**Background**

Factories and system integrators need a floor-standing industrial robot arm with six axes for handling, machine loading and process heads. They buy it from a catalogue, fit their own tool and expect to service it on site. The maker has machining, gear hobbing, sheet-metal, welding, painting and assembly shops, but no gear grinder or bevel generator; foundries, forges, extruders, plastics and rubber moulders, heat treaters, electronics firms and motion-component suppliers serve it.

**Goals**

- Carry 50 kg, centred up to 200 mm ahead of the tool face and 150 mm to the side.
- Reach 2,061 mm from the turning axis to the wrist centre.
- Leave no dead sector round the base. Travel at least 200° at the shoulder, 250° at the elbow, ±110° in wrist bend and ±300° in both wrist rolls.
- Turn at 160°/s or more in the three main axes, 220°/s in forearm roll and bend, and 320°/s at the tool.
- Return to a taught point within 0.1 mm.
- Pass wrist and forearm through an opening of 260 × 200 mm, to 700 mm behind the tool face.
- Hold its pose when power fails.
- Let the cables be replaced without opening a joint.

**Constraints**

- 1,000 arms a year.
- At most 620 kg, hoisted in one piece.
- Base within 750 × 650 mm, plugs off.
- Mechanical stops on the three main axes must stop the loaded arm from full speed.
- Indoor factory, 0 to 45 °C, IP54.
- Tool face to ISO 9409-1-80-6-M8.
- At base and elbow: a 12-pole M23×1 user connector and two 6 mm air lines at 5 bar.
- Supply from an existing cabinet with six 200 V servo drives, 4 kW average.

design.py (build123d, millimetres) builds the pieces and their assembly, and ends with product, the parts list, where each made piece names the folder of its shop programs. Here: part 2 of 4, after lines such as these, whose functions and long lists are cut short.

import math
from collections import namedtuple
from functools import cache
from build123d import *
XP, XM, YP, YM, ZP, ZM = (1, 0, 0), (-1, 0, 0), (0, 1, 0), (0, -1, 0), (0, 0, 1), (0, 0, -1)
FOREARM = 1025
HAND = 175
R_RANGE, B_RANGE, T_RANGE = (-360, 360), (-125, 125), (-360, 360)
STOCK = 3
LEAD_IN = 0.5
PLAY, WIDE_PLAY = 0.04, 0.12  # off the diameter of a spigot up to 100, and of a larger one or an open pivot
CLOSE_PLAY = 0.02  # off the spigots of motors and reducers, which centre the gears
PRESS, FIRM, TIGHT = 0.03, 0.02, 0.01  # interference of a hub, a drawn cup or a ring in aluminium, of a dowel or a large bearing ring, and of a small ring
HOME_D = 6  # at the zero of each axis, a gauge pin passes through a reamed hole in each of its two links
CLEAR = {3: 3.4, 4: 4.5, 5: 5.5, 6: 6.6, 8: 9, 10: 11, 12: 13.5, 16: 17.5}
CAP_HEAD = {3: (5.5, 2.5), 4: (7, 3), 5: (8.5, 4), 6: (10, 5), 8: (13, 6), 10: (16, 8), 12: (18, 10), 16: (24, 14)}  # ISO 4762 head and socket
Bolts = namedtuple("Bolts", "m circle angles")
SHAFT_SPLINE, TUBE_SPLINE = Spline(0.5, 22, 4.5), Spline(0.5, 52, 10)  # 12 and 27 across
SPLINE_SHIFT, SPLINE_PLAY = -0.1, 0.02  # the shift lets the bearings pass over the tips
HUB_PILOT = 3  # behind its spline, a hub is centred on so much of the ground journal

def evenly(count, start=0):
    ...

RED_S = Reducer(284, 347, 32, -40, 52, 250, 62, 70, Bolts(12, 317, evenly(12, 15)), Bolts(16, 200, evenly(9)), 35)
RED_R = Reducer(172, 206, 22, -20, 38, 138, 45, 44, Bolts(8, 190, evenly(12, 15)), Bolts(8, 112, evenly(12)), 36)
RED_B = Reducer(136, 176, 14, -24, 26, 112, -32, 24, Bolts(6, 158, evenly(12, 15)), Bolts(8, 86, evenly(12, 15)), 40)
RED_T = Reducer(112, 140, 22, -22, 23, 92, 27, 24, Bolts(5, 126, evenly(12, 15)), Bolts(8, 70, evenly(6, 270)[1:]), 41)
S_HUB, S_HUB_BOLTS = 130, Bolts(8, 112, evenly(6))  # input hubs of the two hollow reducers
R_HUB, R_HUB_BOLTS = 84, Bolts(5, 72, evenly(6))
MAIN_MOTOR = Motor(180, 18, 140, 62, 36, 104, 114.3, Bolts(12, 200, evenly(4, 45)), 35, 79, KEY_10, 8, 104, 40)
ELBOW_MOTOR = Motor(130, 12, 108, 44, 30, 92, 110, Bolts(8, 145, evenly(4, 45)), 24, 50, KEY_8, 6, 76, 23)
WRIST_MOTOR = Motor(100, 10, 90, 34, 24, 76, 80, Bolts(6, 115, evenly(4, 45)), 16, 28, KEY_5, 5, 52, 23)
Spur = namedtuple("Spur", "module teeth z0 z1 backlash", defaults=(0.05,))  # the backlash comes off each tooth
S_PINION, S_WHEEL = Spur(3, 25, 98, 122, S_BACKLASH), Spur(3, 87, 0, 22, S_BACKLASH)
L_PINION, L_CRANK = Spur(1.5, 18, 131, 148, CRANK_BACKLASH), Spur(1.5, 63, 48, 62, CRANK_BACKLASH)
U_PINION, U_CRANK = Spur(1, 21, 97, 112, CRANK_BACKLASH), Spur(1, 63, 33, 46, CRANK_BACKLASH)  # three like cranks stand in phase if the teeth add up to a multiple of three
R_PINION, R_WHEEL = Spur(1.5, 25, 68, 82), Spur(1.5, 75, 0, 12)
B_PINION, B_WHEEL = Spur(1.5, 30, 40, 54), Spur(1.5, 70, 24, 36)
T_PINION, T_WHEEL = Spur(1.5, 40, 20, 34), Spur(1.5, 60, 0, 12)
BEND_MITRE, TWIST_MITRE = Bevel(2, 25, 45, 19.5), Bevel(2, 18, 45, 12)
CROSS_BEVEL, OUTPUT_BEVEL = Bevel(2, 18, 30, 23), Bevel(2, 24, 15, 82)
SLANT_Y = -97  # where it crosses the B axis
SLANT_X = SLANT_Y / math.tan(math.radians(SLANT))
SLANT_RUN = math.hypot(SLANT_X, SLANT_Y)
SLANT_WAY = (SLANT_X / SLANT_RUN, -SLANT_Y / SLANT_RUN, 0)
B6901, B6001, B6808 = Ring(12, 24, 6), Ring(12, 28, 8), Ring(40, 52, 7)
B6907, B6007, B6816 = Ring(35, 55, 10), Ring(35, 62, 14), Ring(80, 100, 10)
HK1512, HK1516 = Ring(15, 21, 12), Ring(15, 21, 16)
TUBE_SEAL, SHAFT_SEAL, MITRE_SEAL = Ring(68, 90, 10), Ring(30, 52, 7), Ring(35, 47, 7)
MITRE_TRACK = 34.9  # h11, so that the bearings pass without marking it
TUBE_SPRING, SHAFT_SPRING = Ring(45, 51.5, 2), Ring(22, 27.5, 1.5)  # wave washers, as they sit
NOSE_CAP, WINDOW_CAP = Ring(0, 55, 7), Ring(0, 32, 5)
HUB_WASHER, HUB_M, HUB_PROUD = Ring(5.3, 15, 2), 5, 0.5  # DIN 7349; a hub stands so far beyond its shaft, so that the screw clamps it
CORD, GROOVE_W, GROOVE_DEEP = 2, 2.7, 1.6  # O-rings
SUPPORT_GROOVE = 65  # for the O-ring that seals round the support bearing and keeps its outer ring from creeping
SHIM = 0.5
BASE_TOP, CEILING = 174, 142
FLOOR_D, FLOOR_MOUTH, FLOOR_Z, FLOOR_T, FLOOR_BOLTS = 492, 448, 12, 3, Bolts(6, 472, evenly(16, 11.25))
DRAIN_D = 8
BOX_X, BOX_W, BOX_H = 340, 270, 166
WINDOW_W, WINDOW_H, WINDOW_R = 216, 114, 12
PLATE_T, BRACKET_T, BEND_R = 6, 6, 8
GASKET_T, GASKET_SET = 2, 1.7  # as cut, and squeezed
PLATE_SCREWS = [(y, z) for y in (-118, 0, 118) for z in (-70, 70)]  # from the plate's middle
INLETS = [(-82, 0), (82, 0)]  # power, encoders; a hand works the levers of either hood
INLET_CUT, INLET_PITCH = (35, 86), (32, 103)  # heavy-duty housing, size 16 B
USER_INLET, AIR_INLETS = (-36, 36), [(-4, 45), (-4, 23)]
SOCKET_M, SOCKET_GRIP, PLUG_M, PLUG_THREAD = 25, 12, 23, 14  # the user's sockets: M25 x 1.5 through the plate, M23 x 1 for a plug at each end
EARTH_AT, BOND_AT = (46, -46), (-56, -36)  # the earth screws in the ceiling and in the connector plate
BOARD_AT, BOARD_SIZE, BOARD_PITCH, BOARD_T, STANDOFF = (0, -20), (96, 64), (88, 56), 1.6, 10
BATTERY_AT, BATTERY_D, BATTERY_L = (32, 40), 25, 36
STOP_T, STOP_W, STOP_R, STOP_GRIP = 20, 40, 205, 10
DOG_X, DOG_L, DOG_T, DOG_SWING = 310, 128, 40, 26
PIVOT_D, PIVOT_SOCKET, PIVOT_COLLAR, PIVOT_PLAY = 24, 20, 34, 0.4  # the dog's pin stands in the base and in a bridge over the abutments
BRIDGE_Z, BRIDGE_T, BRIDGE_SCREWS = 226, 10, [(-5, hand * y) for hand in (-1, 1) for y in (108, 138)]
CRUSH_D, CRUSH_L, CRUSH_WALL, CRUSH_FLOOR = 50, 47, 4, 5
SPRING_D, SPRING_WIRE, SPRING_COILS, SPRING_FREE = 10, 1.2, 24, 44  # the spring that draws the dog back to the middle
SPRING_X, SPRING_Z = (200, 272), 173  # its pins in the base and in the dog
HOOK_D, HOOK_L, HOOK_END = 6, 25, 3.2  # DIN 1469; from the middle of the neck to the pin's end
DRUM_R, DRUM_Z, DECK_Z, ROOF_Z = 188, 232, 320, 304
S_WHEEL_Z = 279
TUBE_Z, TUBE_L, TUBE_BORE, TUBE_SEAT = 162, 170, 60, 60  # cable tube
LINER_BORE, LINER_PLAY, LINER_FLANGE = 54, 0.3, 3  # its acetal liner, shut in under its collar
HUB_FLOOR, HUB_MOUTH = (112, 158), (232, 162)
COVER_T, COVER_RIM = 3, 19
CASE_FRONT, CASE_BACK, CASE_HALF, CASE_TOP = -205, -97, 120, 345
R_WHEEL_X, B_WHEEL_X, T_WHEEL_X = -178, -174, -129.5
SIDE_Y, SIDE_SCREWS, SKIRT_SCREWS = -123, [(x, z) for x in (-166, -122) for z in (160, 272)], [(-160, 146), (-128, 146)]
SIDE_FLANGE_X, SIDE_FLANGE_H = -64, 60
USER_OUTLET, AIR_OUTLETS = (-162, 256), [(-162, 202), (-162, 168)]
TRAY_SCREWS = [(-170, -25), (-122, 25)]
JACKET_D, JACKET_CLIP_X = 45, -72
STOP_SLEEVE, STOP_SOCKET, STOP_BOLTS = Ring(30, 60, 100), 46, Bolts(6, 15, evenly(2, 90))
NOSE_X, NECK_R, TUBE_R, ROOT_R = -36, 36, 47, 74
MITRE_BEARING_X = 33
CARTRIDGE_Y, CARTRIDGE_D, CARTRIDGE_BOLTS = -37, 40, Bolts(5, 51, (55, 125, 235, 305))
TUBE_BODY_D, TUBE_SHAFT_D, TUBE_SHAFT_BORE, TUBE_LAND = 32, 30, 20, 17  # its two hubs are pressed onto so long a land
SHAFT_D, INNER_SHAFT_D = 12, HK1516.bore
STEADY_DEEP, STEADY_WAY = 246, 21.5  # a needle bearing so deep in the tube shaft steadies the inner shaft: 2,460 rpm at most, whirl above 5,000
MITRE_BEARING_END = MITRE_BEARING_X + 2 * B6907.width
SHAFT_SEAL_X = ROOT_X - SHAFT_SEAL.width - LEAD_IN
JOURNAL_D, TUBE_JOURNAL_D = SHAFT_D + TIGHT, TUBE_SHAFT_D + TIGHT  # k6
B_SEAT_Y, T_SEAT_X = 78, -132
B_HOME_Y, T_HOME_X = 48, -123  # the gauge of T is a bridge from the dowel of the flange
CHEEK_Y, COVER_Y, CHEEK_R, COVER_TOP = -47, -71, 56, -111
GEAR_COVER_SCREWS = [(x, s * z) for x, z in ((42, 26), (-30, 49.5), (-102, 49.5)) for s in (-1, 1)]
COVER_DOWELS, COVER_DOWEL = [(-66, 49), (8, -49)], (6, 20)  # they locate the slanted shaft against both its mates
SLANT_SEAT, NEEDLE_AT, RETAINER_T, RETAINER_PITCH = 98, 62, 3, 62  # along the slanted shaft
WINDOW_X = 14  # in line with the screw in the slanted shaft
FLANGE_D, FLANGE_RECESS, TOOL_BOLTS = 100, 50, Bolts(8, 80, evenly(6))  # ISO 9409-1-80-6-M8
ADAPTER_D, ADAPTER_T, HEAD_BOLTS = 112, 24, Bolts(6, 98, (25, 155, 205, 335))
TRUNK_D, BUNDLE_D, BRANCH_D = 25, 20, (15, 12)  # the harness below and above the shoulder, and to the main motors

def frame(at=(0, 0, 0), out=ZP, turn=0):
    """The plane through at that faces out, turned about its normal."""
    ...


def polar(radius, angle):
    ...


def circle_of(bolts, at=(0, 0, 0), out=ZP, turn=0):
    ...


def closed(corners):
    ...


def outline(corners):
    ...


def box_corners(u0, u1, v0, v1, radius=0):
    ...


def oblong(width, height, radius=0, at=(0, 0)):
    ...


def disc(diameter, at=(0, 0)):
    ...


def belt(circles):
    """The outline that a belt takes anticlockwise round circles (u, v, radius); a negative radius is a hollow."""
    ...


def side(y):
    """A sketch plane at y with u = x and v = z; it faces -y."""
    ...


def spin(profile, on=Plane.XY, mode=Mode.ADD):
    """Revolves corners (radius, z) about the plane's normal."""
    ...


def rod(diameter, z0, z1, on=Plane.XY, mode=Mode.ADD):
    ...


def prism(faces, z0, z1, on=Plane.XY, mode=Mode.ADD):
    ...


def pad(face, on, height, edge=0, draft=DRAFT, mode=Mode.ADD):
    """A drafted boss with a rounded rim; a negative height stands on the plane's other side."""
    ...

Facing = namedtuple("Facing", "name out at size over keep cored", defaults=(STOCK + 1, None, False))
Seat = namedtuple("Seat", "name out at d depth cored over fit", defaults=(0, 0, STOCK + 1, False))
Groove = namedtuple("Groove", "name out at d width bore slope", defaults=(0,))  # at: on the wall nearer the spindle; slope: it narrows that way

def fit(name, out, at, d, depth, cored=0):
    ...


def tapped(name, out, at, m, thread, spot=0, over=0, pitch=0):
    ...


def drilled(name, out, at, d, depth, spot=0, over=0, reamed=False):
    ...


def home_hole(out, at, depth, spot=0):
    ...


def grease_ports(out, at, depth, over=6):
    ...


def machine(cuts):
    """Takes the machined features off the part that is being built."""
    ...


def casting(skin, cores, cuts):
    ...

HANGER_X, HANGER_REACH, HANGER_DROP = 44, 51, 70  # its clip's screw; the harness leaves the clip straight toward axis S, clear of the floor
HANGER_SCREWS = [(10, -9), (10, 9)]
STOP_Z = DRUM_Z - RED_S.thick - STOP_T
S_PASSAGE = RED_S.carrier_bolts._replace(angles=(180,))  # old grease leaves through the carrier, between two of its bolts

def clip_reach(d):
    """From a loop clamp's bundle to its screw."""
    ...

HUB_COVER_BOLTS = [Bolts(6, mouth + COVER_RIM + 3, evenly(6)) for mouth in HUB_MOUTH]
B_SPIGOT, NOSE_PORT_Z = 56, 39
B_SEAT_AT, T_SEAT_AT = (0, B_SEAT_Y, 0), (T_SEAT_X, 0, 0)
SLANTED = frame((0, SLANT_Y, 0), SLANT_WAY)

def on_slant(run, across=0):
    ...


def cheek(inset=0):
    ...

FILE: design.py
@cache
def wrist_skin():
    with BuildPart() as wrist:
        prism([cheek()], 0, -COVER_Y + STOCK, side(0))
        prism([outline([(70, CHEEK_Y + 2), (-43, CHEEK_Y + 2, 20), (-80, -22, 20), (-94, 2), (70, 2)])], -70, 70, mode=Mode.SUBTRACT)  # room for the forearm
        for x, z in (polar(1, end) for end in B_RANGE):  # and for its neck at both ends of the bend
            spin([(0, 58), (NECK_R + 2, 58), (NECK_R + 10, 122), (0, 122)], Plane((0, 0, 0), YP, (x, 0, z)), Mode.SUBTRACT)
        spin([(0, 60), (15, 60, 8), (RED_T.flange / 2, 106, 22), (RED_T.flange / 2, STOCK - T_SEAT_X), (0, STOCK + 2 - T_SEAT_X)], frame(out=XM))
        pad(belt([(0, 0, RED_B.flange / 2), (-106, 24, 16), (-106, -24, 16)]), side(B_SEAT_Y - 6), 22, 6)
        rod(RED_B.flange - 1, -10, STOCK, frame(B_SEAT_AT, YP))
        loft([side(y) * outline(box_corners(*row)) for y, *row in ((20, -116, -76, -30, 30, 12), (56, -118, -66, -38, 38, 14))])
    return wrist.part


@cache
def wrist_cores():
    with BuildPart() as room:
        prism([cheek(14)], 10, 110, side(0))
        prism([outline([(70, CHEEK_Y - B6007.width), (-36, CHEEK_Y - B6007.width), (-38, -54), (-83, -28, 14), (-96, -8), (70, -8)])], -70, 70, mode=Mode.SUBTRACT)
        spin([(0, 65), (15, 65, 4), (53, 99, 10), (53, 175), (0, 175)], frame(out=XM))
        spin([(0, 102), (28, 102, 2), (28, 113, 2), (0, 113)], SLANTED)
    with BuildPart() as ring:
        rod(RED_B.body - 2 * STOCK, -34, 40, frame(B_SEAT_AT, YP))
    return room.part, ring.part


T_PORTS = [(-92, -48, z) for z in (-CHEEK_R + 1, CHEEK_R - 1)]
WRIST_CUTS = [
    Facing("cover face", YM, (-35, COVER_Y, 0), (190, 118)),
    Seat("bearing face", YM, (0, CHEEK_Y - B6007.width + 1, 0), 68, over=2),
    tapped("cover screws", YM, [(x, COVER_Y, z) for x, z in GEAR_COVER_SCREWS], 5, 11),
    drilled("dowel holes", YM, [(x, COVER_Y, z) for x, z in COVER_DOWELS], COVER_DOWEL[0] - FIRM, 14, reamed=True),
    Seat("reducer B face", YP, B_SEAT_AT, RED_B.flange + 4, cored=RED_B.body - 2 * STOCK),
    fit("reducer B seat", YP, B_SEAT_AT, RED_B.body, 30, RED_B.body - 2 * STOCK),
    fit("support bearing", YP, (0, CHEEK_Y + 2, 0), B6007.outside - PRESS, B6007.width + 2),
    Groove("O-ring groove", YP, (0, CHEEK_Y - (B6007.width - GROOVE_W) / 2, 0), SUPPORT_GROOVE, GROOVE_W, B6007.outside),
    tapped("case bolts B", YP, circle_of(RED_B.case_bolts, B_SEAT_AT, YP), 6, 15)._replace(depth=29),
    home_hole(YP, (RED_B.case_bolts.circle / 2, B_SEAT_Y, 0), 29),
    Seat("reducer T face", XM, T_SEAT_AT, RED_T.flange + 4, cored=106, over=6),
    fit("reducer T seat", XM, T_SEAT_AT, RED_T.body, 23, 106),
    tapped("case bolts T", XM, circle_of(RED_T.case_bolts, T_SEAT_AT, XM), 5, 11),
    grease_ports(ZM, T_PORTS[:1], 16, 3),
    grease_ports(ZP, T_PORTS[1:], 16, 3),
    home_hole(ZP, (T_HOME_X, 0, RED_T.flange / 2 - 1), 8, 10),
]


def make_bending_housing():
    return casting(wrist_skin(), wrist_cores(), WRIST_CUTS)


def cover_dome(wall):
    """The gear cover's hood, which falls toward the flange, or with a wall the room under it."""
    rows = ((COVER_Y + 2 * wall, -116, 44, 44, 14), (-88 + wall, -96, 40, 41, 18), (COVER_TOP + wall, -50, 35, 35, 22))
    with BuildPart() as dome:
        loft([side(y) * outline([(x0 + wall, wall - h, r - wall), (x1 - wall, wall - h, h - wall - 1), (x1 - wall, h - wall, h - wall - 1), (x0 + wall, h - wall, r - wall)])
              for y, x0, x1, h, r in rows])
        if wall:
            prism([outline([(-130, -60), (-68, -60), (-68, -17), (-43, -17), (-43, 17), (-68, 17), (-68, 60), (-130, 60)])], 50, 120, side(0), Mode.SUBTRACT)
    return dome.part


@cache
def gear_cover_skin():
    with BuildPart() as cover:
        pad(cheek(), side(COVER_Y + STOCK), 8 + STOCK, 2)
        add(cover_dome(0))
        add(cover_dome(5), mode=Mode.SUBTRACT)
        prism([outline([(-43, COVER_Y), (-43, -55), (-76, -34.5), (-80, -36), (-97, -64), (-97, COVER_Y)])], -17, 17)  # the bridge that carries the slanted shaft
        prism([outline([(-68, COVER_Y), (-68, -44), (-80, -37), (-96.5, -64), (-96.5, COVER_Y)])], -38, 38)
    return cover.part


RETAINER_SCREWS = [on_slant(SLANT_SEAT, s * RETAINER_PITCH / 2) for s in (-1, 1)]
GEAR_COVER_CUTS = [
    Facing("joint face", YP, (-35, COVER_Y, 0), (196, 116), 2 * STOCK, keep=(-63, -7, -39, 39)),
    drilled("dowel holes", YP, [(x, COVER_Y, z) for x, z in COVER_DOWELS], COVER_DOWEL[0] + PLAY, 10, reamed=True),
    Facing("retainer face", SLANT_WAY, on_slant(SLANT_SEAT), (78, 46), 4, (-60, 60, 16, 40)),
    fit("ball bearings", SLANT_WAY, on_slant(SLANT_SEAT), B6901.outside, 2 * B6901.width),
    drilled("needle bearing", SLANT_WAY, [on_slant(SLANT_SEAT - 2 * B6901.width)], HK1512.outside - PRESS, 44, reamed=True),
    tapped("retainer screws", SLANT_WAY, RETAINER_SCREWS, 4, 9),
    drilled("screw holes", YM, [(x, COVER_Y - 7, z) for x, z in GEAR_COVER_SCREWS], CLEAR[5], 11, 10, 6),
    fit("window", YM, (WINDOW_X, COVER_TOP, 0), WINDOW_CAP.outside, 7),
]


def make_gear_cover():
    return casting(gear_cover_skin(), [], GEAR_COVER_CUTS)


B_COVER_T, B_COVER_H = 8, 27
B_PORTS = [(x, 0, B_COVER_H - 1) for x in (-30, 30)]


@cache
def reducer_cover_skin():
    with BuildPart() as cover:
        spin([(0, 18), (50, 18, 6), (64, 11, 3), (65, -STOCK), (RED_B.flange / 2, -STOCK), (RED_B.flange / 2 - 0.5, B_COVER_T + 1, 2), (73, B_COVER_T + 1, 2), (72, 17, 5), (50, B_COVER_H, 12), (0, B_COVER_H)])
    return cover.part


REDUCER_COVER_CUTS = [
    Facing("joint face", ZM, (0, 0, 0), (RED_B.flange + 12, RED_B.flange + 4), 2 * STOCK),
    fit("register", ZM, (0, 0, 0), RED_B.body, 12.5, 124),
    drilled("screw holes", ZP, circle_of(RED_B.case_bolts, (0, 0, B_COVER_T)), CLEAR[6], B_COVER_T + 1, 11, 8),
    drilled("way for the gauge pin", ZP, [(RED_B.case_bolts.circle / 2, 0, B_COVER_T)], CLEAR[HOME_D], B_COVER_T + 1, 11, 8),
    grease_ports(ZP, B_PORTS, 13, 2),
]


def make_reducer_cover():
    return casting(reducer_cover_skin(), [], REDUCER_COVER_CUTS)


# ======================================================================== Shafts and gears
# outside, inside: corners (radius, z) in rising z; keyway: (key, bore, z0, z1); relief: z of its run-out groove;
# splines on a shaft, and socket in a hub: (spline, z0, z1)
Turned = namedtuple("Turned", "outside inside keyway teeth cuts phase relief splines socket", defaults=((), None, None, (), 0, None, (), None))
RUN_OUT = 4


def section_of(piece):
    inside = piece.inside or [(0, piece.outside[0][1]), (0, piece.outside[-1][1])]
    return [*piece.outside, *reversed(inside)]


def tip(gear):
    return gear.module * (gear.teeth / 2 + 1)


def tooth_thickness(gear):
    return math.pi / 2 - gear.backlash / gear.module


def half_tooth(module, teeth, radius, thickness):
    """Half the angle that a 20 degree involute tooth covers at that radius, in radians; its thickness on the pitch circle is in modules."""
    involute = lambda a: math.tan(a) - a
    base = module * teeth / 2 * math.cos(math.radians(20))
    return thickness / teeth + involute(math.radians(20)) - involute(math.acos(min(1, base / radius)))


def spline_radii(spline, hub=False):
    """The smaller and the larger radius of the teeth."""
    return [spline.module * (spline.teeth / 2 + SPLINE_SHIFT + height) for height in ((-0.4, 1.08) if hub else (-1.25, 1))]


def toothed(gear, root, top, thickness):
    """The runs of points along every flank of a gear, all the way round."""
    start = max(root, gear.module * gear.teeth / 2 * math.cos(math.radians(20)))
    flank = [(r, math.degrees(half_tooth(gear.module, gear.teeth, r, thickness))) for r in (start, 0.58 * start + 0.42 * top, top)]
    foot = [[(root, flank[0][1])]] if start > root else []
    rising = [*foot, flank]
    tooth = [[(r, -a) for r, a in run] for run in rising] + [run[::-1] for run in rising[::-1]]
    return [[Vector(polar(r, a + turn)) for r, a in run] for turn in evenly(gear.teeth) for run in tooth]


def spline_flanks(spline, hub=False):
    """Of the teeth on a shaft or the gaps in a hub; they run out a little past the blank."""
    low, high = spline_radii(spline, hub)
    gap = math.pi / 2 + 2 * SPLINE_SHIFT * math.tan(math.radians(20))
    return toothed(spline, low - 0.05, high, gap) if hub else toothed(spline, low, high + 0.05, gap - SPLINE_PLAY / spline.module)


def spur_outline(gear):
    return closed(toothed(gear, gear.module * (gear.teeth / 2 - 1.25), tip(gear), tooth_thickness(gear)))


def cone_point(gear, height):
    """Radius and z on a bevel gear's heel, so far above the pitch cone."""
    pitch, (c, s) = gear.module * gear.teeth / 2, polar(1, gear.cone)
    return pitch + height * c, pitch * c / s - height * s


def bevel_rim(gear):
    r, z = cone_point(gear, gear.module)
    return [(r * gear.front / z, gear.front), (r, z), cone_point(gear, -1.8 * gear.module)]


def bevel_flank(gear):
    """One side of a tooth gap in the plane z = 1: the root's lowest point, the end of its arc, and three points of the involute."""
    teeth = gear.teeth / math.cos(math.radians(gear.cone))
    pitch, flank = gear.module * teeth / 2, []
    for radius in (pitch + h * gear.module for h in (-0.6, 0.15, 1.15)):
        along, across = polar(radius, math.degrees(math.pi / teeth - half_tooth(gear.module, teeth, radius, tooth_thickness(gear))))
        r, z = cone_point(gear, along - pitch)
        flank.append((r / z, across / z))
    (r, z), half = cone_point(gear, -1.25 * gear.module), math.atan2(flank[0][1], flank[0][0])
    return [(r / z, 0), polar(r / z * math.cos(half) / (1 - math.sin(half)), math.degrees(half)), *flank]


def bevel_gap(gear):
    root, foot, *flank = bevel_flank(gear)
    runs = [[(foot[0], -foot[1]), root, foot], flank, [(u, -v) for u, v in flank[::-1]]]
    with BuildPart() as gap:
        loft([Pos(0, 0, z) * closed([[Vector(p) * z for p in run] for run in runs]) for z in (gear.front - 1, bevel_rim(gear)[-1][1] + 0.2)], ruled=True)
    return gap.part


def relief_d(piece):
    key, bore, *_ = piece.keyway
    return math.ceil(bore + 2 * key.in_hub + 1.3)


def turned(piece):
    with BuildPart() as part:
        spin(section_of(piece))
        if piece.keyway:
            key, bore, z0, z1 = piece.keyway
            prism([outline(box_corners(0, bore / 2 + key.in_hub, -key.width / 2, key.width / 2))], z0, z1, mode=Mode.SUBTRACT)
        if piece.relief:
            rod(relief_d(piece), piece.relief, piece.relief + RUN_OUT, mode=Mode.SUBTRACT)
        for spline, z0, z1 in piece.splines:
            prism([disc(2 * tip(spline) + 2) - closed(spline_flanks(spline))], z0, z1, mode=Mode.SUBTRACT)
        if piece.socket:
            spline, z0, z1 = piece.socket
            prism([closed(spline_flanks(spline, hub=True))], z0, z1, mode=Mode.SUBTRACT)
        machine(piece.cuts)
        if isinstance(piece.teeth, Spur):
            prism([disc(2 * tip(piece.teeth) + 4) - spur_outline(piece.teeth)], piece.teeth.z0, piece.teeth.z1, mode=Mode.SUBTRACT)
        elif piece.teeth:
            gap = bevel_gap(piece.teeth)
            add([gap.rotate(Axis.Z, a) for a in evenly(piece.teeth.teeth, (piece.phase + 0.5) * 360 / piece.teeth.teeth)], mode=Mode.SUBTRACT, clean=False)
    return part.part


def pinion(motor, gear, start, socket, stem, sunk=0):
    """A keyed socket over the motor's shaft, a stem, and the teeth; one screw draws it onto the shaft's end."""
    neck = [(socket / 2, motor.reach + 8, -2), (stem / 2, motor.reach + 8)] if stem < socket else []
    hole = CLEAR[motor.tap] / 2
    head = CAP_HEAD[motor.tap][0] / 2 + 1
    mouth = [(hole, gear.z1 - sunk), (head, gear.z1 - sunk), (head, gear.z1)] if sunk else [(hole, gear.z1)]
    return Turned([(socket / 2, start, -LEAD_IN), *neck, (stem / 2, gear.z0), (tip(gear), gear.z0), (tip(gear), gear.z1)],
                  [(motor.shaft / 2, start, -LEAD_IN), (motor.shaft / 2, motor.reach), (hole, motor.reach), *mouth],
                  keyway=(motor.key, motor.shaft, start, motor.reach - RUN_OUT), teeth=gear, relief=motor.reach - RUN_OUT)


def wheel_rim(gear):
    return [(tip(gear), gear.z0), (tip(gear), gear.z1)]


def bore_of(d, z0, z1):
    return [(d / 2, z0, -LEAD_IN), (d / 2, z1, -LEAD_IN)]


def spline_run(spline, end, shoulder):
    """The splined length of a shaft's end, which stops short of the shoulder by the neck."""
    return (spline, *sorted((end, shoulder + math.copysign(spline.neck, end - shoulder))))


def splined_end(spline, end, shoulder):
    """The corners of that end and its neck, in rising z."""
    (root, top), neck = spline_radii(spline), shoulder + math.copysign(spline.neck, end - shoulder)
    corners = [(top, end, -LEAD_IN), (top, neck), (root - 0.05, neck), (root - 0.05, shoulder)]
    return corners if end < shoulder else corners[::-1]


def splined_hub(outside, end, back, mouth=(), **more):
    """The spline runs in from the end under the washer; the bore at the back fits the journal."""
    r, inward = spline_radii(SHAFT_SPLINE, hub=True)[0], math.copysign(1, end - back)
    floor = back + inward * (HUB_PILOT + LEAD_IN)
    bore = [(r, end, -LEAD_IN), (r, floor + inward), (SHAFT_D / 2, floor), (SHAFT_D / 2, back, -0.3)]
    return Turned(outside, [*mouth, *bore] if end < back else bore[::-1], socket=(SHAFT_SPLINE, *sorted((end, back))), **more)


def hub_thread(out, z):
    return tapped("hub screw", out, [(0, 0, z)], HUB_M, 11.5)


def sleeve(length):
    return Turned([(HK1512.bore / 2, z, -0.3) for z in (0, length)], [((SHAFT_D + PLAY) / 2, z, -0.2) for z in (0, length)])


def hub_behind(gear, radius, z):
    rim = bevel_rim(gear)
    return [*rim, (radius, rim[-1][1]), (radius, z)]


MITRE_DISH = [(19, BEND_MITRE.front), (16, 22.5)]  # the twist mitres turn in this hollow
MITRE_BACK, DRIVE_BACK, BEVEL_BACK, B_INPUT_Y, T_INPUT_Z = 24, 27, 36, 38, (76, 94)
T_HUB_L = T_WHEEL.z1 + HUB_PILOT
FRONT_BEARING_X, REAR_BEARING_X = DRIVE_BACK + SHIM, FOREARM + T_WHEEL_X - SHIM - B6001.width
# Each splined end: where the shaft ends, and its shoulder
TUBE_ENDS = (38, MITRE_BEARING_END + 3), (REAR_BEARING_X - SHAFT_SPRING.width, FOREARM + B_WHEEL_X + TUBE_LAND)
INNER_ENDS = (TWIST_MITRE.front + HUB_PROUD, DRIVE_BACK - HUB_PILOT), (FOREARM + T_WHEEL_X + T_HUB_L - HUB_PROUD, FOREARM + T_WHEEL_X + HUB_PILOT)
CROSS_END, SLANT_END = ((apex - CROSS_BEVEL.front - HUB_PROUD, apex - BEVEL_BACK + HUB_PILOT) for apex in (-SLANT_Y, SLANT_RUN))
CARTRIDGE_END = -SLANT_Y - BEVEL_BACK - SHIM
CROSS_BEARINGS_Z = MITRE_BACK, CARTRIDGE_END - B6001.width  # the first locates the cross shaft; the second slides in its seat, on a wave washer
CROSS_SPRING_Z = CROSS_BEARINGS_Z[1] - SHAFT_SPRING.width
STEADY_X = TUBE_ENDS[1][0] - STEADY_DEEP + HK1516.width / 2 + 1
B_HUB_L, B_HUB_FLOOR = T_WHEEL_X - SHIM - B_WHEEL_X, TUBE_ENDS[1][0] - FOREARM - B_WHEEL_X
TUBE_SOCKET_R, TUBE_LAND_D = spline_radii(TUBE_SPLINE, hub=True)[0], TUBE_JOURNAL_D - PRESS
TUBE_BODY_X = (TUBE_ENDS[0][1] + TUBE_LAND + 3, SHAFT_SEAL_X - 12)
S_SCREW_SEAT, R_SCREW_SEAT = 14, 6.5
FLANGE_T = HAND + T_SEAT_X - RED_T.face
TOOL_DOWEL = polar(TOOL_BOLTS.circle / 2, 270)
LINER_R, LINER_Z = (TUBE_BORE - LINER_PLAY) / 2, (CEILING - TUBE_Z - 2, TUBE_L + 3)
PIVOT_R, SPRING_FITTED = (PIVOT_D - WIDE_PLAY) / 2, SPRING_X[1] - SPRING_X[0] - HOOK_D

TURNED = {
    "cable_tube": Turned([(39, 0, -LEAD_IN), (39, 8), ((RED_S.bore + PRESS) / 2, 8), ((RED_S.bore + PRESS) / 2, TUBE_SEAT, -LEAD_IN), (TUBE_SEAL.bore / 2, TUBE_SEAT), (TUBE_SEAL.bore / 2, TUBE_L, -1.5)],
                         [(TUBE_BORE / 2, 0, -3), (TUBE_BORE / 2, TUBE_L, -1.5)]),
    "tube_liner": Turned([(LINER_R, LINER_Z[0], -0.3), (LINER_R, -LINER_FLANGE), (37, -LINER_FLANGE), (37, 0), (LINER_R, 0), (LINER_R, LINER_Z[1], -0.3)],
                         [(LINER_BORE / 2 + 2, LINER_Z[0]), (LINER_BORE / 2, LINER_Z[0] + 8), (LINER_BORE / 2, LINER_Z[1] - 8), (LINER_BORE / 2 + 2, LINER_Z[1])]),
    "dog_pin": Turned([(PIVOT_R, -PIVOT_SOCKET, -LEAD_IN), (PIVOT_R, DOG_T + PIVOT_PLAY), *bore_of(PIVOT_COLLAR, DOG_T + PIVOT_PLAY, BRIDGE_Z - STOP_Z - PIVOT_PLAY),
                       (PIVOT_R, BRIDGE_Z - STOP_Z - PIVOT_PLAY), (PIVOT_R, BRIDGE_Z - STOP_Z + BRIDGE_T, -LEAD_IN)]),
    "crush_cup": Turned(bore_of(CRUSH_D, 0, CRUSH_L),
                        [(CLEAR[8] / 2, 0), (CLEAR[8] / 2, CRUSH_FLOOR), (CRUSH_D / 2 - CRUSH_WALL, CRUSH_FLOOR), (CRUSH_D / 2 - CRUSH_WALL, CRUSH_L, -LEAD_IN)]),
    "stop_pin": Turned(bore_of(STOP_SLEEVE.bore + PRESS, -STOP_SOCKET, STOP_SLEEVE.width),
                       cuts=[tapped("bracket screws", ZP, circle_of(STOP_BOLTS, (0, 0, STOP_SLEEVE.width)), 6, 12)]),
    "s_pinion": pinion(MAIN_MOTOR, S_PINION, 19, 54, 54, 9),
    "l_pinion": pinion(MAIN_MOTOR, L_PINION, 19, 52, 22),
    "u_pinion": pinion(ELBOW_MOTOR, U_PINION, 10, 38, 17),
    "r_pinion": pinion(WRIST_MOTOR, R_PINION, 6, 28, 28, 5),
    "b_pinion": pinion(WRIST_MOTOR, B_PINION, 6, 28, 28),
    "t_pinion": pinion(WRIST_MOTOR, T_PINION, 6, 28, 28),
    "s_centre_gear": Turned([*wheel_rim(S_WHEEL), (43, S_WHEEL.z1), (43, 26), ((B6816.bore + FIRM) / 2, 26), ((B6816.bore + FIRM) / 2, 35.5, -LEAD_IN)],
                            [(S_HUB / 2, 0, -LEAD_IN), (S_HUB / 2, 3), (36.5, 3), (36.5, 35.5)], teeth=S_WHEEL,
                            cuts=[drilled("screw holes", ZP, circle_of(S_HUB_BOLTS, (0, 0, S_SCREW_SEAT)), CLEAR[8], 12, 15, 9),
                                  tapped("jacking holes", ZP, circle_of(Bolts(8, 190, evenly(4, 45)), (0, 0, S_WHEEL.z1)), 8, S_WHEEL.z1 + 3)]),
    "r_gear": Turned(wheel_rim(R_WHEEL), [(R_HUB / 2, 0, -LEAD_IN), (R_HUB / 2, 2), ((B6808.outside + TIGHT) / 2, 2), ((B6808.outside + TIGHT) / 2, R_WHEEL.z1, -LEAD_IN)], teeth=R_WHEEL,
                     cuts=[drilled("screw holes", ZP, circle_of(R_HUB_BOLTS, (0, 0, R_SCREW_SEAT)), CLEAR[5], 5, 10, 6)]),
    "b_gear": Turned([((B6808.bore + TIGHT) / 2, 0, -LEAD_IN), ((B6808.bore + TIGHT) / 2, B6808.width), (21, B6808.width), (21, B6808.width + SHIM),
                      (25, B6808.width + SHIM), (25, B_WHEEL.z0), *wheel_rim(B_WHEEL), (21, B_WHEEL.z1), (21, B_HUB_L, -LEAD_IN)],
                     [(TUBE_LAND_D / 2, 0, -LEAD_IN), (TUBE_LAND_D / 2, TUBE_LAND), (TUBE_SOCKET_R, TUBE_LAND), (TUBE_SOCKET_R, B_HUB_FLOOR),
                      ((B6001.outside + TIGHT) / 2, B_HUB_FLOOR), ((B6001.outside + TIGHT) / 2, B_HUB_L, -LEAD_IN)],
                     teeth=B_WHEEL, socket=(TUBE_SPLINE, TUBE_LAND, B_HUB_FLOOR),
                     cuts=[tapped("puller holes", ZP, circle_of(Bolts(6, 72, evenly(2)), (0, 0, B_WHEEL.z1)), 6, B_WHEEL.z1 - B_WHEEL.z0 + 2)]),
    "t_gear": splined_hub([*wheel_rim(T_WHEEL), (10.5, T_WHEEL.z1), (10.5, T_HUB_L, -LEAD_IN)], T_HUB_L, 0, teeth=T_WHEEL),
    "tube_shaft": Turned([*splined_end(TUBE_SPLINE, *TUBE_ENDS[0]), (TUBE_JOURNAL_D / 2, TUBE_ENDS[0][1], -LEAD_IN), (TUBE_JOURNAL_D / 2, TUBE_BODY_X[0]), *bore_of(TUBE_BODY_D, *TUBE_BODY_X),
                          (TUBE_JOURNAL_D / 2, TUBE_BODY_X[1]), (TUBE_JOURNAL_D / 2, TUBE_ENDS[1][1], -LEAD_IN), *splined_end(TUBE_SPLINE, *TUBE_ENDS[1])],
                         [(TUBE_SHAFT_BORE / 2, z) for z, _ in TUBE_ENDS], splines=[spline_run(TUBE_SPLINE, *end) for end in TUBE_ENDS],
                         cuts=[drilled("steady bearing", ZP, [(0, 0, TUBE_ENDS[1][0])], HK1516.outside - PRESS, STEADY_DEEP, reamed=True),
                               drilled("its way in", ZP, [(0, 0, TUBE_ENDS[1][0])], STEADY_WAY, STEADY_DEEP - HK1516.width - 2)]),
    "inner_shaft": Turned([*splined_end(SHAFT_SPLINE, *INNER_ENDS[0]), (JOURNAL_D / 2, INNER_ENDS[0][1]), (JOURNAL_D / 2, FRONT_BEARING_X + B6001.width),
                           (INNER_SHAFT_D / 2, FRONT_BEARING_X + B6001.width, -LEAD_IN), (INNER_SHAFT_D / 2, REAR_BEARING_X, -LEAD_IN),
                           (JOURNAL_D / 2, REAR_BEARING_X), (JOURNAL_D / 2, INNER_ENDS[1][1]), *splined_end(SHAFT_SPLINE, *INNER_ENDS[1])],
                          splines=[spline_run(SHAFT_SPLINE, *end) for end in INNER_ENDS], cuts=[hub_thread(out, z) for out, (z, _) in zip((ZM, ZP), INNER_ENDS)]),
    "b_drive_bevel": Turned([*hub_behind(BEND_MITRE, 20.5, MITRE_BEARING_X), ((B6907.bore + TIGHT) / 2, MITRE_BEARING_X), ((B6907.bore + TIGHT) / 2, MITRE_BEARING_END),
                             (MITRE_TRACK / 2, MITRE_BEARING_END), (MITRE_TRACK / 2, TUBE_ENDS[0][1] + TUBE_LAND, -1)],
                            [*MITRE_DISH, ((B6001.outside - TIGHT) / 2, 24.5), ((B6001.outside - TIGHT) / 2, FRONT_BEARING_X + B6001.width), (TUBE_SOCKET_R, FRONT_BEARING_X + B6001.width),
                             (TUBE_SOCKET_R, TUBE_ENDS[0][1]), (TUBE_LAND_D / 2, TUBE_ENDS[0][1]), (TUBE_LAND_D / 2, TUBE_ENDS[0][1] + TUBE_LAND, -LEAD_IN)],
                            teeth=BEND_MITRE, socket=(TUBE_SPLINE, FRONT_BEARING_X + B6001.width, TUBE_ENDS[0][1])),

    "b_input_bevel": splined_hub(hub_behind(BEND_MITRE, 12, B_INPUT_Y), MITRE_DISH[1][1], B_INPUT_Y, MITRE_DISH, teeth=BEND_MITRE, phase=0.5),
    "t_drive_bevel": splined_hub(hub_behind(TWIST_MITRE, 10.5, DRIVE_BACK), TWIST_MITRE.front, DRIVE_BACK, teeth=TWIST_MITRE),
    "cross_shaft": Turned([*hub_behind(TWIST_MITRE, 7.5, MITRE_BACK - SHIM), (JOURNAL_D / 2, MITRE_BACK - SHIM), (JOURNAL_D / 2, CROSS_END[1]), *splined_end(SHAFT_SPLINE, *CROSS_END)],
                          teeth=TWIST_MITRE, phase=0.5, splines=[spline_run(SHAFT_SPLINE, *CROSS_END)], cuts=[hub_thread(ZP, CROSS_END[0])]),
    "cross_sleeve": sleeve(CARTRIDGE_END - MITRE_BACK - 2 * B6001.width),
    "cross_bevel": splined_hub(hub_behind(CROSS_BEVEL, 10.5, BEVEL_BACK), CROSS_BEVEL.front, BEVEL_BACK, teeth=CROSS_BEVEL),
    "slanted_shaft": Turned([*hub_behind(OUTPUT_BEVEL, 8, SLANT_RUN - SLANT_SEAT - SHIM), (JOURNAL_D / 2, SLANT_RUN - SLANT_SEAT - SHIM), (JOURNAL_D / 2, SLANT_END[1]),
                             *splined_end(SHAFT_SPLINE, *SLANT_END)], teeth=OUTPUT_BEVEL, splines=[spline_run(SHAFT_SPLINE, *SLANT_END)], cuts=[hub_thread(ZP, SLANT_END[0])]),
    "needle_sleeve": sleeve(SLANT_SEAT - 2 * B6901.width - BEVEL_BACK - SHIM),
    "t_input_bevel": splined_hub([(11, T_INPUT_Z[0], -LEAD_IN), (11, OUTPUT_BEVEL.front), *hub_behind(OUTPUT_BEVEL, 13, T_INPUT_Z[1])], *T_INPUT_Z[::-1], teeth=OUTPUT_BEVEL, phase=0.5),
    "cartridge": Turned([((CARTRIDGE_D - PLAY) / 2, MITRE_BACK, -LEAD_IN), ((CARTRIDGE_D - PLAY) / 2, -CARTRIDGE_Y), (30.5, -CARTRIDGE_Y), (30.5, 4 - CARTRIDGE_Y), (20, 4 - CARTRIDGE_Y),
                         (20, -CHEEK_Y), ((B6007.bore + TIGHT) / 2, -CHEEK_Y), ((B6007.bore + TIGHT) / 2, CARTRIDGE_END, -LEAD_IN)],
                        [((B6001.outside - TIGHT) / 2, MITRE_BACK, -LEAD_IN), ((B6001.outside - TIGHT) / 2, MITRE_BACK + B6001.width), (10, MITRE_BACK + B6001.width),
                         (10, CROSS_SPRING_Z), ((B6001.outside + FIRM) / 2, CROSS_SPRING_Z), ((B6001.outside + FIRM) / 2, CARTRIDGE_END, -LEAD_IN)],
                        cuts=[drilled("screw holes", ZP, circle_of(CARTRIDGE_BOLTS, (0, 0, 4 - CARTRIDGE_Y)), CLEAR[5], 5)]),
    "tool_flange": Turned([((FLANGE_D - PLAY) / 2, -3, -LEAD_IN), ((FLANGE_D - PLAY) / 2, FLANGE_T, -1)],
                          [(RED_T.carrier / 2, -3, -LEAD_IN), (RED_T.carrier / 2, 0), (12, 0), (12, FLANGE_T - 6), (FLANGE_RECESS / 2, FLANGE_T - 6), (FLANGE_RECESS / 2, FLANGE_T, -LEAD_IN)],
                          cuts=[drilled("carrier bolts", ZP, circle_of(RED_T.carrier_bolts, (0, 0, 7)), CLEAR[8], 8, 14, 10),
                                tapped("tool holes", ZP, circle_of(TOOL_BOLTS, (0, 0, FLANGE_T)), 8, FLANGE_T + 3),
                                drilled("dowel hole", ZP, [(*TOOL_DOWEL, FLANGE_T)], 8, FLANGE_T + 1, reamed=True)]),
    "tool_adapter": Turned([((FLANGE_RECESS - PLAY) / 2, -5, -LEAD_IN), ((FLANGE_RECESS - PLAY) / 2, 0), (ADAPTER_D / 2, 0, -1), (ADAPTER_D / 2, ADAPTER_T, -1)], bore_of(24, -5, ADAPTER_T),
                           cuts=[drilled("screw holes", ZP, circle_of(TOOL_BOLTS, (0, 0, 13)), CLEAR[8], 14, 14, 12),
                                 tapped("head screws", ZP, circle_of(HEAD_BOLTS, (0, 0, ADAPTER_T)), 6, 15),
                                 drilled("dowel hole", ZP, [(*TOOL_DOWEL, ADAPTER_T)], 8.1, ADAPTER_T + 1)]),
}


def make_cable_tube():
    return turned(TURNED["cable_tube"])


def make_tube_liner():
    return turned(TURNED["tube_liner"])


def make_dog_pin():
    return turned(TURNED["dog_pin"])


def make_crush_cup():
    return turned(TURNED["crush_cup"])


def make_dog_spring():
    with BuildPart() as spring:
        prism([disc(SPRING_D) - disc(SPRING_D - 2 * SPRING_WIRE)], 0, SPRING_FITTED)
    return spring.part


def make_stop_pin():
    return turned(TURNED["stop_pin"])


def make_s_pinion():
    return turned(TURNED["s_pinion"])


def make_l_pinion():
    return turned(TURNED["l_pinion"])


def make_u_pinion():
    return turned(TURNED["u_pinion"])


def make_r_pinion():
    return turned(TURNED["r_pinion"])


def make_b_pinion():
    return turned(TURNED["b_pinion"])


def make_t_pinion():
    return turned(TURNED["t_pinion"])


def make_s_centre_gear():
    return turned(TURNED["s_centre_gear"])


def make_r_gear():
    return turned(TURNED["r_gear"])


def make_b_gear():
    return turned(TURNED["b_gear"])


def make_t_gear():
    return turned(TURNED["t_gear"])


def make_tube_shaft():
    return turned(TURNED["tube_shaft"])


def make_inner_shaft():
    return turned(TURNED["inner_shaft"])


def make_b_drive_bevel():
    return turned(TURNED["b_drive_bevel"])


def make_b_input_bevel():
    return turned(TURNED["b_input_bevel"])


def make_t_drive_bevel():
    return turned(TURNED["t_drive_bevel"])


def make_cross_shaft():
    return turned(TURNED["cross_shaft"])


def make_cross_sleeve():
    return turned(TURNED["cross_sleeve"])


def make_needle_sleeve():
    return turned(TURNED["needle_sleeve"])


def make_cross_bevel():
    return turned(TURNED["cross_bevel"])


def make_slanted_shaft():
    return turned(TURNED["slanted_shaft"])


def make_t_input_bevel():
    return turned(TURNED["t_input_bevel"])


def make_cartridge():
    return turned(TURNED["cartridge"])


def make_tool_flange():
    return turned(TURNED["tool_flange"])


def make_tool_adapter():
    return turned(TURNED["tool_adapter"])


# ======================================================================== Sheet metal
# The flat pattern lies on z = 0; from x = fold on it is bent up square. holes: (x, y, d); taps: (x, y, m); cuts: what is machined afterwards
Sheet = namedtuple("Sheet", "t corners holes taps windows fold cuts", defaults=((), (), (), None, ()))
K_FACTOR = 0.38


def bend_allowance(t):
    return math.pi / 2 * (BEND_R + K_FACTOR * t)


def unfolded(fold, t, height):
    """The x in the flat pattern of a place so high on the flange."""
    return fold + bend_allowance(t) + height - BEND_R - t


def folded(sheet):
    t, outer = sheet.t, BEND_R + sheet.t
    with BuildSketch() as flat:
        add(outline(sheet.corners))
        add([disc(d, (x, y)) for x, y, d in (*sheet.holes, *sheet.taps)] + [outline(w) for w in sheet.windows], mode=Mode.SUBTRACT)
    with BuildPart() as part:
        if sheet.fold is None:
            extrude(flat.sketch, t, dir=ZP)
        else:
            end = sheet.fold + bend_allowance(t)
            strip = lambda x0, x1: flat.sketch & outline(box_corners(x0, x1, -500, 500))
            bend = strip(sheet.fold, end).bounding_box()
            prism(strip(-500, sheet.fold).faces(), 0, t)
            revolve(Plane.YZ.offset(sheet.fold) * outline(box_corners(bend.min.Y, bend.max.Y, 0, t)), Axis((sheet.fold, 0, outer), YM), 90)
            prism(strip(end, 500).faces(), 0, t, Plane((sheet.fold + outer, 0, outer - end), ZP, XM))
        machine(sheet.cuts)
    return part.part


def lid(t, diameter, bolts, *holes):
    r = diameter / 2
    return Sheet(t, box_corners(-r, r, -r, r, r), [*holes, *[(x, y, CLEAR[bolts.m]) for x, y, _ in circle_of(bolts)]])


def corners_of(at, pitch):
    return [(at[0] + a * pitch[0] / 2, at[1] + b * pitch[1] / 2) for a in (-1, 1) for b in (-1, 1)]


PLATE_OUTLINE = box_corners(4 - BOX_W / 2, BOX_W / 2 - 4, 3 - BOX_H / 2, BOX_H / 2 - 3, 8)
PLATE_HOLES = [(*p, CLEAR[6]) for p in PLATE_SCREWS]
INLET_SCREWS = [p for at in INLETS for p in corners_of(at, INLET_PITCH)]
BATTERY_SCREW = (BATTERY_AT[0], BATTERY_AT[1] - clip_reach(BATTERY_D))
SIDE_FOLD, HANGER_FOLD, TRAY_FOLD = SIDE_FLANGE_X - BEND_R, HANGER_X - BEND_R - BRACKET_T, 191
HANGER_BLADE = [(28, -19, 4), (28, -66, 8), (100, -66, 5), (100, -36, 5), (52, -36, 8), (52, 19, 8)]  # drop, y: it passes under the heads of the carrier bolts
LOOP_FOLD, LOOP_DROP = 52, 40
LUG_BOLTS = RED_S.case_bolts._replace(angles=(135, 165, 195, 225))
LUG_HALF = [(-146, 71, 140), (-90, 115, 3), (-108, 138, 6), (-166, 92, 150), (-176, STOP_W / 2, 8), (-STOP_R - STOP_W / 2, STOP_W / 2, STOP_W / 2)]

SHEETS = {
    "connector_plate": Sheet(PLATE_T, PLATE_OUTLINE, [*PLATE_HOLES, (*USER_INLET, SOCKET_M + 0.5), *[(*p, 14.5) for p in AIR_INLETS]],
                             [*[(*p, 4) for p in INLET_SCREWS], *[(*p, 3) for p in corners_of(BOARD_AT, BOARD_PITCH)], (*BATTERY_SCREW, 6), (*BOND_AT, 6)],
                             [box_corners(y - INLET_CUT[0] / 2, y + INLET_CUT[0] / 2, z - INLET_CUT[1] / 2, z + INLET_CUT[1] / 2, 2) for y, z in INLETS]),
    "plate_gasket": Sheet(GASKET_T, PLATE_OUTLINE, PLATE_HOLES, (), [box_corners(-WINDOW_W / 2, WINDOW_W / 2, -WINDOW_H / 2, WINDOW_H / 2, WINDOW_R)]),
    "floor_plate": lid(FLOOR_T, FLOOR_D, FLOOR_BOLTS),
    "floor_gasket": lid(GASKET_T, FLOOR_D, FLOOR_BOLTS, (0, 0, FLOOR_MOUTH + 4)),
    **{name: lid(COVER_T, mouth + 2 * COVER_RIM, bolts) for name, mouth, bolts in zip(("shoulder_cover", "elbow_cover"), HUB_MOUTH, HUB_COVER_BOLTS)},
    "harness_hanger": Sheet(BRACKET_T, [(0, -19, 5), *[(unfolded(HANGER_FOLD, BRACKET_T, z), y, r) for z, y, r in HANGER_BLADE], (0, 19, 5)],
                            [(x, y, CLEAR[6]) for x, y in HANGER_SCREWS], [(unfolded(HANGER_FOLD, BRACKET_T, HANGER_DROP), -HANGER_REACH, 6)], fold=HANGER_FOLD),
    "loop_bracket": Sheet(BRACKET_T, box_corners(-24, unfolded(LOOP_FOLD, BRACKET_T, LOOP_DROP + 12), -28, 28, 8), [(x, y, CLEAR[6]) for x, y, _ in circle_of(STOP_BOLTS)],
                          [(unfolded(LOOP_FOLD, BRACKET_T, LOOP_DROP), clip_reach(BUNDLE_D), 6)], fold=LOOP_FOLD),
    "side_plate": Sheet(PLATE_T, [(-180, 286, 6), (-180, 70, 20), (-134, -34, 6), (-74, -34, 6), (-74, 92, 6), (-108, 92, 4), (-108, 150, 2),
                                  (unfolded(SIDE_FOLD, PLATE_T, SIDE_FLANGE_H), 150, 6), (unfolded(SIDE_FOLD, PLATE_T, SIDE_FLANGE_H), 286, 6)],
                        [*[(*p, CLEAR[8]) for p in SIDE_SCREWS], *[(*p, CLEAR[6]) for p in SKIRT_SCREWS],
                         *[(unfolded(SIDE_FOLD, PLATE_T, SIDE_Y - y), z, d) for (y, z), d in ((USER_OUTLET, SOCKET_M + 0.5), *[(p, 14.5) for p in AIR_OUTLETS])]], fold=SIDE_FOLD),
    "harness_post": Sheet(BRACKET_T, box_corners(60, unfolded(TRAY_FOLD, BRACKET_T, 66), -42, 34, 8),
                          [(-x, -y, CLEAR[6]) for x, y in TRAY_SCREWS],
                          [(-JACKET_CLIP_X, -clip_reach(JACKET_D), 6)], fold=TRAY_FOLD),
    "stop_lug": Sheet(STOP_T, [*LUG_HALF, *[(x, -y, r) for x, y, r in LUG_HALF[::-1]]],
                      cuts=[drilled("bolt holes", ZM, circle_of(LUG_BOLTS, (0, 0, STOP_T - STOP_GRIP)), CLEAR[LUG_BOLTS.m], STOP_GRIP + 1, 20, STOP_T - STOP_GRIP)]),
    "stop_dog": Sheet(DOG_T, [(x, hand * STOP_W / 2, r) for hand in (1, -1) for x, r in ((-DOG_L, 8), (STOP_W / 2, STOP_W / 2))[::hand]],
                      cuts=[drilled("pivot", ZP, [(0, 0, DOG_T)], PIVOT_D, DOG_T + 9, reamed=True), drilled("spring pin", ZM, [(SPRING_X[1] - DOG_X, 0, 0)], HOOK_D, 17)]),
    "dog_bridge": Sheet(BRIDGE_T, [(-23, -155, 10), (12, -155, 10), (24, 0, 200), (12, 155, 10), (-23, 155, 10)], [(*p, CLEAR[12]) for p in BRIDGE_SCREWS],
                        cuts=[drilled("pivot", ZP, [(0, 0, BRIDGE_T)], PIVOT_D, BRIDGE_T + 9, reamed=True)]),
    "bearing_retainer": Sheet(RETAINER_T, box_corners(-37.5, 37.5, -15, 15, 6), [(0, 0, 20), *[(s * RETAINER_PITCH / 2, 0, CLEAR[4]) for s in (-1, 1)]]),
}


def make_connector_plate():
    return folded(SHEETS["connector_plate"])


def make_plate_gasket():
    return folded(SHEETS["plate_gasket"])


def make_floor_plate():
    return folded(SHEETS["floor_plate"])


def make_floor_gasket():
    return folded(SHEETS["floor_gasket"])


def make_harness_hanger():
    return folded(SHEETS["harness_hanger"])


def make_loop_bracket():
    return folded(SHEETS["loop_bracket"])


def make_side_plate():
    return folded(SHEETS["side_plate"])


def make_harness_post():
    return folded(SHEETS["harness_post"])


def make_stop_lug():
    return folded(SHEETS["stop_lug"])


def make_stop_dog():
    return folded(SHEETS["stop_dog"])


def make_dog_bridge():
    return folded(SHEETS["dog_bridge"])


def make_bearing_retainer():
    return folded(SHEETS["bearing_retainer"])


def make_shoulder_cover():
    return folded(SHEETS["shoulder_cover"])


def make_elbow_cover():
    return folded(SHEETS["elbow_cover"])


def make_encoder_board():
    with BuildPart() as board:
        prism([oblong(*BOARD_SIZE)], 0, BOARD_T)
        prism([disc(3.2, p) for p in corners_of((0, 0), BOARD_PITCH)], 0, BOARD_T, mode=Mode.SUBTRACT)
    return board.part


# ======================================================================== Bought units
RUN = 0.05  # a side, between the fixed and the moving part of a unit
END_WALL = 3


def through(bolts, d, z0, z1):
    prism([disc(d, polar(bolts.circle / 2, a)) for a in bolts.angles], z0, z1, mode=Mode.SUBTRACT)


def shaft_key(key, shaft, z):
    prism([oblong(key.width, key.length, key.width / 2)], -key.in_shaft, key.height - key.in_shaft, frame((shaft / 2, 0, z), XP))


def bearing_line(red, play):
    """Where case and carrier meet in a reducer's main bearings."""
    r = red.carrier / 2 + play
    return [(r, red.back + 6 + play), (r - 4, red.back + 6 + play), (r - 4, red.front - 7.5 - play), (r, red.front - 7.5 - play)]


def make_reducer_case(red, sunk=0):
    r, groove, floor = (red.body - CLOSE_PLAY) / 2, -8, red.body / 2 - GROOVE_DEEP
    nose = ROOT_R + 3 if red is RED_R else r
    with BuildPart() as case:
        spin([(red.carrier / 2 + RUN, red.back), *bearing_line(red, RUN), (red.carrier / 2 + RUN, red.front), (nose, red.front, -LEAD_IN), (nose, red.thick),
              (red.flange / 2, red.thick, -1), (red.flange / 2, 0, -1), (r, 0),
              (r, groove + GROOVE_W / 2), (floor, groove + GROOVE_W / 2), (floor, groove - GROOVE_W / 2), (r, groove - GROOVE_W / 2), (r, red.back, -1)])
        through(red.case_bolts, CLEAR[red.case_bolts.m], 0, red.thick)
        if red in (RED_R, RED_B):  # the pin hole in its flange
            through(red.case_bolts._replace(angles=(0,)), HOME_D if red is RED_R else CLEAR[HOME_D], 0, red.thick)
        if red is RED_B:  # the end wall that steadies the input shaft
            spin(box_corners(red.bore / 2 + RUN, red.carrier / 2 + 1, red.front - END_WALL, red.front))
            through(red.carrier_bolts._replace(angles=evenly(12)), CAP_HEAD[red.carrier_bolts.m][0] + 2, red.front - END_WALL, red.front)
        if sunk:
            through(red.case_bolts, CAP_HEAD[red.case_bolts.m][0] + 1, red.thick - sunk, red.thick)
    return case.part


def carrier_thread(red):
    return 2 * red.carrier_bolts.m


def crank_circle(pinion, crank):
    return Bolts(0, crank.module * (pinion.teeth + crank.teeth), evenly(3))


def make_reducer_carrier(red, gears=None, heads=None):
    """gears: the first stage, which lies in pockets of the output face; heads: the z of the seats of through bolts."""
    z0, z1 = min(red.back, red.face), max(red.front, red.face) - (END_WALL + 0.5) * (red is RED_B)
    play = WIDE_PLAY if red.carrier > 100 else PLAY
    r, m = (red.carrier - play) / 2, red.carrier_bolts.m
    with BuildPart() as carrier:
        spin([(red.bore / 2, z0), (r, z0, -1), *bearing_line(red, -play / 2), (r, z1, -1), (red.bore / 2, z1, -1)])
        if heads is None:
            through(red.carrier_bolts, m, red.face - carrier_thread(red), red.face)
        else:
            through(red.carrier_bolts, CLEAR[m], z0, z1)
            through(red.carrier_bolts, CAP_HEAD[m][0] + 1, *((heads, z1) if red.face < 0 else (z0, heads)))
        if red is RED_S:
            through(S_PASSAGE, DRAIN_D, z0, z1)
        if gears:
            through(crank_circle(*gears), 2 * tip(gears[1]) + 2, gears[1].z0 - 1, z1)
            through(crank_circle(*gears), crank_pin(gears[1]) + 2 * RUN, z0, z1)
            through(crank_circle(*gears), crank_pin(gears[1]) + 8 + 2 * RUN, -10 - RUN, 14 + RUN)
        if red is RED_B:
            spin([(red.bore / 2, z0), (red.bore / 2, z0 - 5), ((B_SPIGOT - PLAY) / 2, z0 - 5, -LEAD_IN), ((B_SPIGOT - PLAY) / 2, z0)])
        if red in INPUT_JOURNAL:
            d, a, b = INPUT_JOURNAL[red]
            rod(d + 2 * RUN, z0, z1 if red is RED_B else b + RUN, mode=Mode.SUBTRACT)
            rod(d + 8 + 2 * RUN, a - RUN, b + RUN, mode=Mode.SUBTRACT)
    return carrier.part


INPUT_JOURNAL = {RED_S: (100, -26, -10), RED_R: (52, -2, 18), RED_B: (24, -10, 12), RED_T: (24, -10, 12)}  # d, and the z of its collar
S_HUB_Z, R_HUB_Z = DRUM_Z - S_WHEEL_Z - 3, CASE_FRONT - R_WHEEL_X - 2
# The faces of the input bevels along their reducers: under the washer, and on the shim
INPUT_HUBS = {"B": (MITRE_DISH[1][1] - B_SEAT_Y, B_INPUT_Y - B_SEAT_Y), "T": tuple(T_SEAT_X - SLANT_X - z for z in T_INPUT_Z[::-1])}
INPUT_THREAD = 12


def crank_pin(gear):
    return round(0.6 * tip(gear))


def make_crank(red, gear):
    with BuildPart() as crank:
        rod(crank_pin(gear), red.back + 2, gear.z1 + 2)
        rod(crank_pin(gear) + 8, -10, 14)
        prism([spur_outline(gear)], gear.z0, gear.z1)
    return crank.part


def make_input_hub(red, hub, bolts, top, bore):
    d, a, b = INPUT_JOURNAL[red]
    with BuildPart() as part:
        spin([(bore / 2, top), ((hub - PLAY) / 2, top, -LEAD_IN), ((hub - PLAY) / 2, red.back - 0.5), (d / 2, red.back - 0.5), (d / 2, a), (d / 2 + 4, a), (d / 2 + 4, b), (bore / 2, b)])
        through(bolts, bolts.m, top, red.back)
    return part.part


def make_input_shaft(red, end, shoulder):
    (d, a, b), pilot = INPUT_JOURNAL[red], shoulder - SHIM - HUB_PILOT
    with BuildPart() as part:
        spin([(0, end + INPUT_THREAD), (HUB_M / 2, end + INPUT_THREAD), (HUB_M / 2, end), *splined_end(SHAFT_SPLINE, end, pilot), (JOURNAL_D / 2, pilot), (JOURNAL_D / 2, shoulder),
              (d / 2, shoulder, -1), (d / 2, a), (d / 2 + 4, a), (d / 2 + 4, b), (0, b)])
        prism([disc(SHAFT_D + 2) - closed(spline_flanks(SHAFT_SPLINE))], *spline_run(SHAFT_SPLINE, end, pilot)[1:], mode=Mode.SUBTRACT)
        if red is RED_B:
            rod(d, b, red.front)
    return part.part


def octagon(across):
    return outline([(*polar(across / 2 / math.cos(math.pi / 8), a), across / 10) for a in evenly(8, 22.5)])


def rotor_line(motor, play):
    """The rotor inside the frame, from its rear journal to the flange."""
    journal, drum = motor.shaft / 2 + 2 + play, motor.rotor / 2 + 14 * play
    return [(0, 3 - motor.stator - play), (journal, 3 - motor.stator - play), (journal, 18 - motor.stator - play), (drum, 18 - motor.stator - play),
            (drum, play - motor.flange - 10), (journal, play - motor.flange - 10), (journal, 5)]


def make_motor_stator(motor):
    half = motor.square / 2
    with BuildPart() as stator:
        prism([octagon(motor.square - 2)], -motor.stator, -1)
        prism([Rot(0, 0, a) * oblong(6, half / 16, 0, (half, k * half / 7)) for a in evenly(4) for k in range(-2, 3)], 12 - motor.stator, -motor.flange - 14, mode=Mode.SUBTRACT)  # cooling grooves
        prism([oblong(motor.square, motor.square, motor.square / 9)], -motor.flange, 0)
        spin([(0, 0), ((motor.pilot - CLOSE_PLAY) / 2, 0), ((motor.pilot - CLOSE_PLAY) / 2, 5, -LEAD_IN), (0, 5)])
        spin(box_corners(motor_ring(motor) - GROOVE_W / 2, motor_ring(motor) + GROOVE_W / 2, -GROOVE_DEEP, 0), mode=Mode.SUBTRACT)
        through(motor.bolts, CLEAR[motor.bolts.m], -motor.flange, 0)
        spin([*rotor_line(motor, RUN), (0, 5)], mode=Mode.SUBTRACT)
    return stator.part


def motor_ring(motor):
    return round(motor.pilot / 2) + 4


def rotor_thread(motor):
    return 3 * motor.tap + 2


def make_motor_rotor(motor):
    floor = motor.reach - rotor_thread(motor)
    with BuildPart() as rotor:
        spin([*rotor_line(motor, 0), (motor.shaft / 2, 5), (motor.shaft / 2, motor.reach, -1), (motor.tap / 2, motor.reach), (motor.tap / 2, floor), (0, floor)])
        shaft_key(motor.key, motor.shaft, motor.reach - 3 - motor.key.length / 2)
    return rotor.part


def power_socket(motor):
    """The mouth of a motor's socket for power and brake."""
    half, z = motor.square / 2, motor.socket / 2 + 3.5 - motor.stator - motor.brake
    return {MAIN_MOTOR: frame((half + 20, 0, z), XP), ELBOW_MOTOR: frame((half + 18, -26, z), YM), WRIST_MOTOR: frame((half + 18, 0, z + 4), ZM)}[motor]


def encoder_socket(motor):
    """The mouth of a motor's M12 encoder socket."""
    end = -motor.stator - motor.brake - motor.encoder
    return frame((0, 0, end - 10), ZM) if motor is WRIST_MOTOR else frame((motor.cap / 2 + 16, 0, end + motor.encoder / 2), XP)


CAP_FLANGE, CAP_THREAD = 4, 8


def cap_screws(motor):
    return Bolts(4, motor.cap + 9, evenly(4, 45))


def make_motor_brake(motor):
    mouth = power_socket(motor)
    width, length, low = (24, 13, -motor.stator - 14) if motor is WRIST_MOTOR else (motor.socket + 5, motor.socket + 5, 1 - motor.stator - motor.brake)
    with BuildPart() as brake:
        pad(octagon(motor.square - 4), Plane.XY.offset(-motor.stator), -motor.brake, 4, 0)
        prism([oblong(22, width, 3, (motor.square / 2 + 2, 0))], low, low + length)
        spin([(0, -38), (motor.socket / 2 + 1.5, -38, 6), (motor.socket / 2 + 1.5, 0, -1), (0, 0)], mouth)
        rod(motor.socket - 2, -1, 0, mouth, Mode.SUBTRACT)
        through(cap_screws(motor), 4, -motor.stator - motor.brake, CAP_THREAD - motor.stator - motor.brake)
    return brake.part


def make_motor_encoder(motor):
    top, mouth = -motor.stator - motor.brake, encoder_socket(motor)
    with BuildPart() as encoder:
        spin([(0, top), (motor.cap / 2 + 3, top), (motor.cap / 2 + 3, top - CAP_FLANGE), (motor.cap / 2, top - CAP_FLANGE), (motor.cap / 2 - 1, top - motor.encoder, 6), (0, top - motor.encoder)])
        prism([disc(10, at[:2]) for at in circle_of(cap_screws(motor))], top - CAP_FLANGE, top)
        through(cap_screws(motor), CLEAR[4], top - CAP_FLANGE, top)
        spin([(0, -20), (7.5, -20), (7.5, 0, -0.5), (5, 0), (5, -1), (0, -1)], mouth)
    return encoder.part


@cache
def make_screw(m, length):
    head, socket = CAP_HEAD[m]
    with BuildPart() as screw:
        spin([(0, -length), (m / 2, -length, -min(0.12 * m, 0.6)), (m / 2, 0), (head / 2, 0), (head / 2, m, -0.09 * m), (0, m)])
        prism([hexagon(socket)], 0.45 * m, m, mode=Mode.SUBTRACT)
    return screw.part


def hexagon(flats):
    return outline([polar(flats / math.sqrt(3), a) for a in evenly(6)])


def revolved(profile):
    with BuildPart() as part:
        spin(profile)
    return part.part


def ring_split(ring):
    return (ring.bore + 0.32 * (ring.outside - ring.bore)) / 2


def make_inner_ring(ring):
    return revolved([(ring.bore / 2, 0, -0.4), (ring_split(ring), 0), (ring_split(ring), ring.width), (ring.bore / 2, ring.width, -0.4)])


def make_outer_ring(ring):
    a, c = ring_split(ring) + RUN, ring.outside / 2
    b = (a + c) / 2
    return revolved([(a, 0.3), (b, 0.3), (b, 0), (c, 0, -min(0.4, (c - b) / 2)), (c, ring.width, -min(0.4, (c - b) / 2)), (b, ring.width), (b, ring.width - 0.3), (a, ring.width - 0.3)])


def make_lip_seal(ring):
    r, h, w = ring.bore / 2, (ring.outside - ring.bore) / 2, ring.width
    case = [(0.93, 0), (1, 0.1), (1, 0.9), (0.93, 1), (0.72, 1), (0.72, 0.28)]
    lip = [(0.3, 0.28), (0.3, 0.56), (0.4, 0.66), (0.3, 0.95), (0.23, 0.95), (0, 0.72), (0.2, 0.28), (0.22, 0)]
    return revolved([(r + a * h, b * w) for a, b in case] + [(r + a * w, b * w) for a, b in lip])
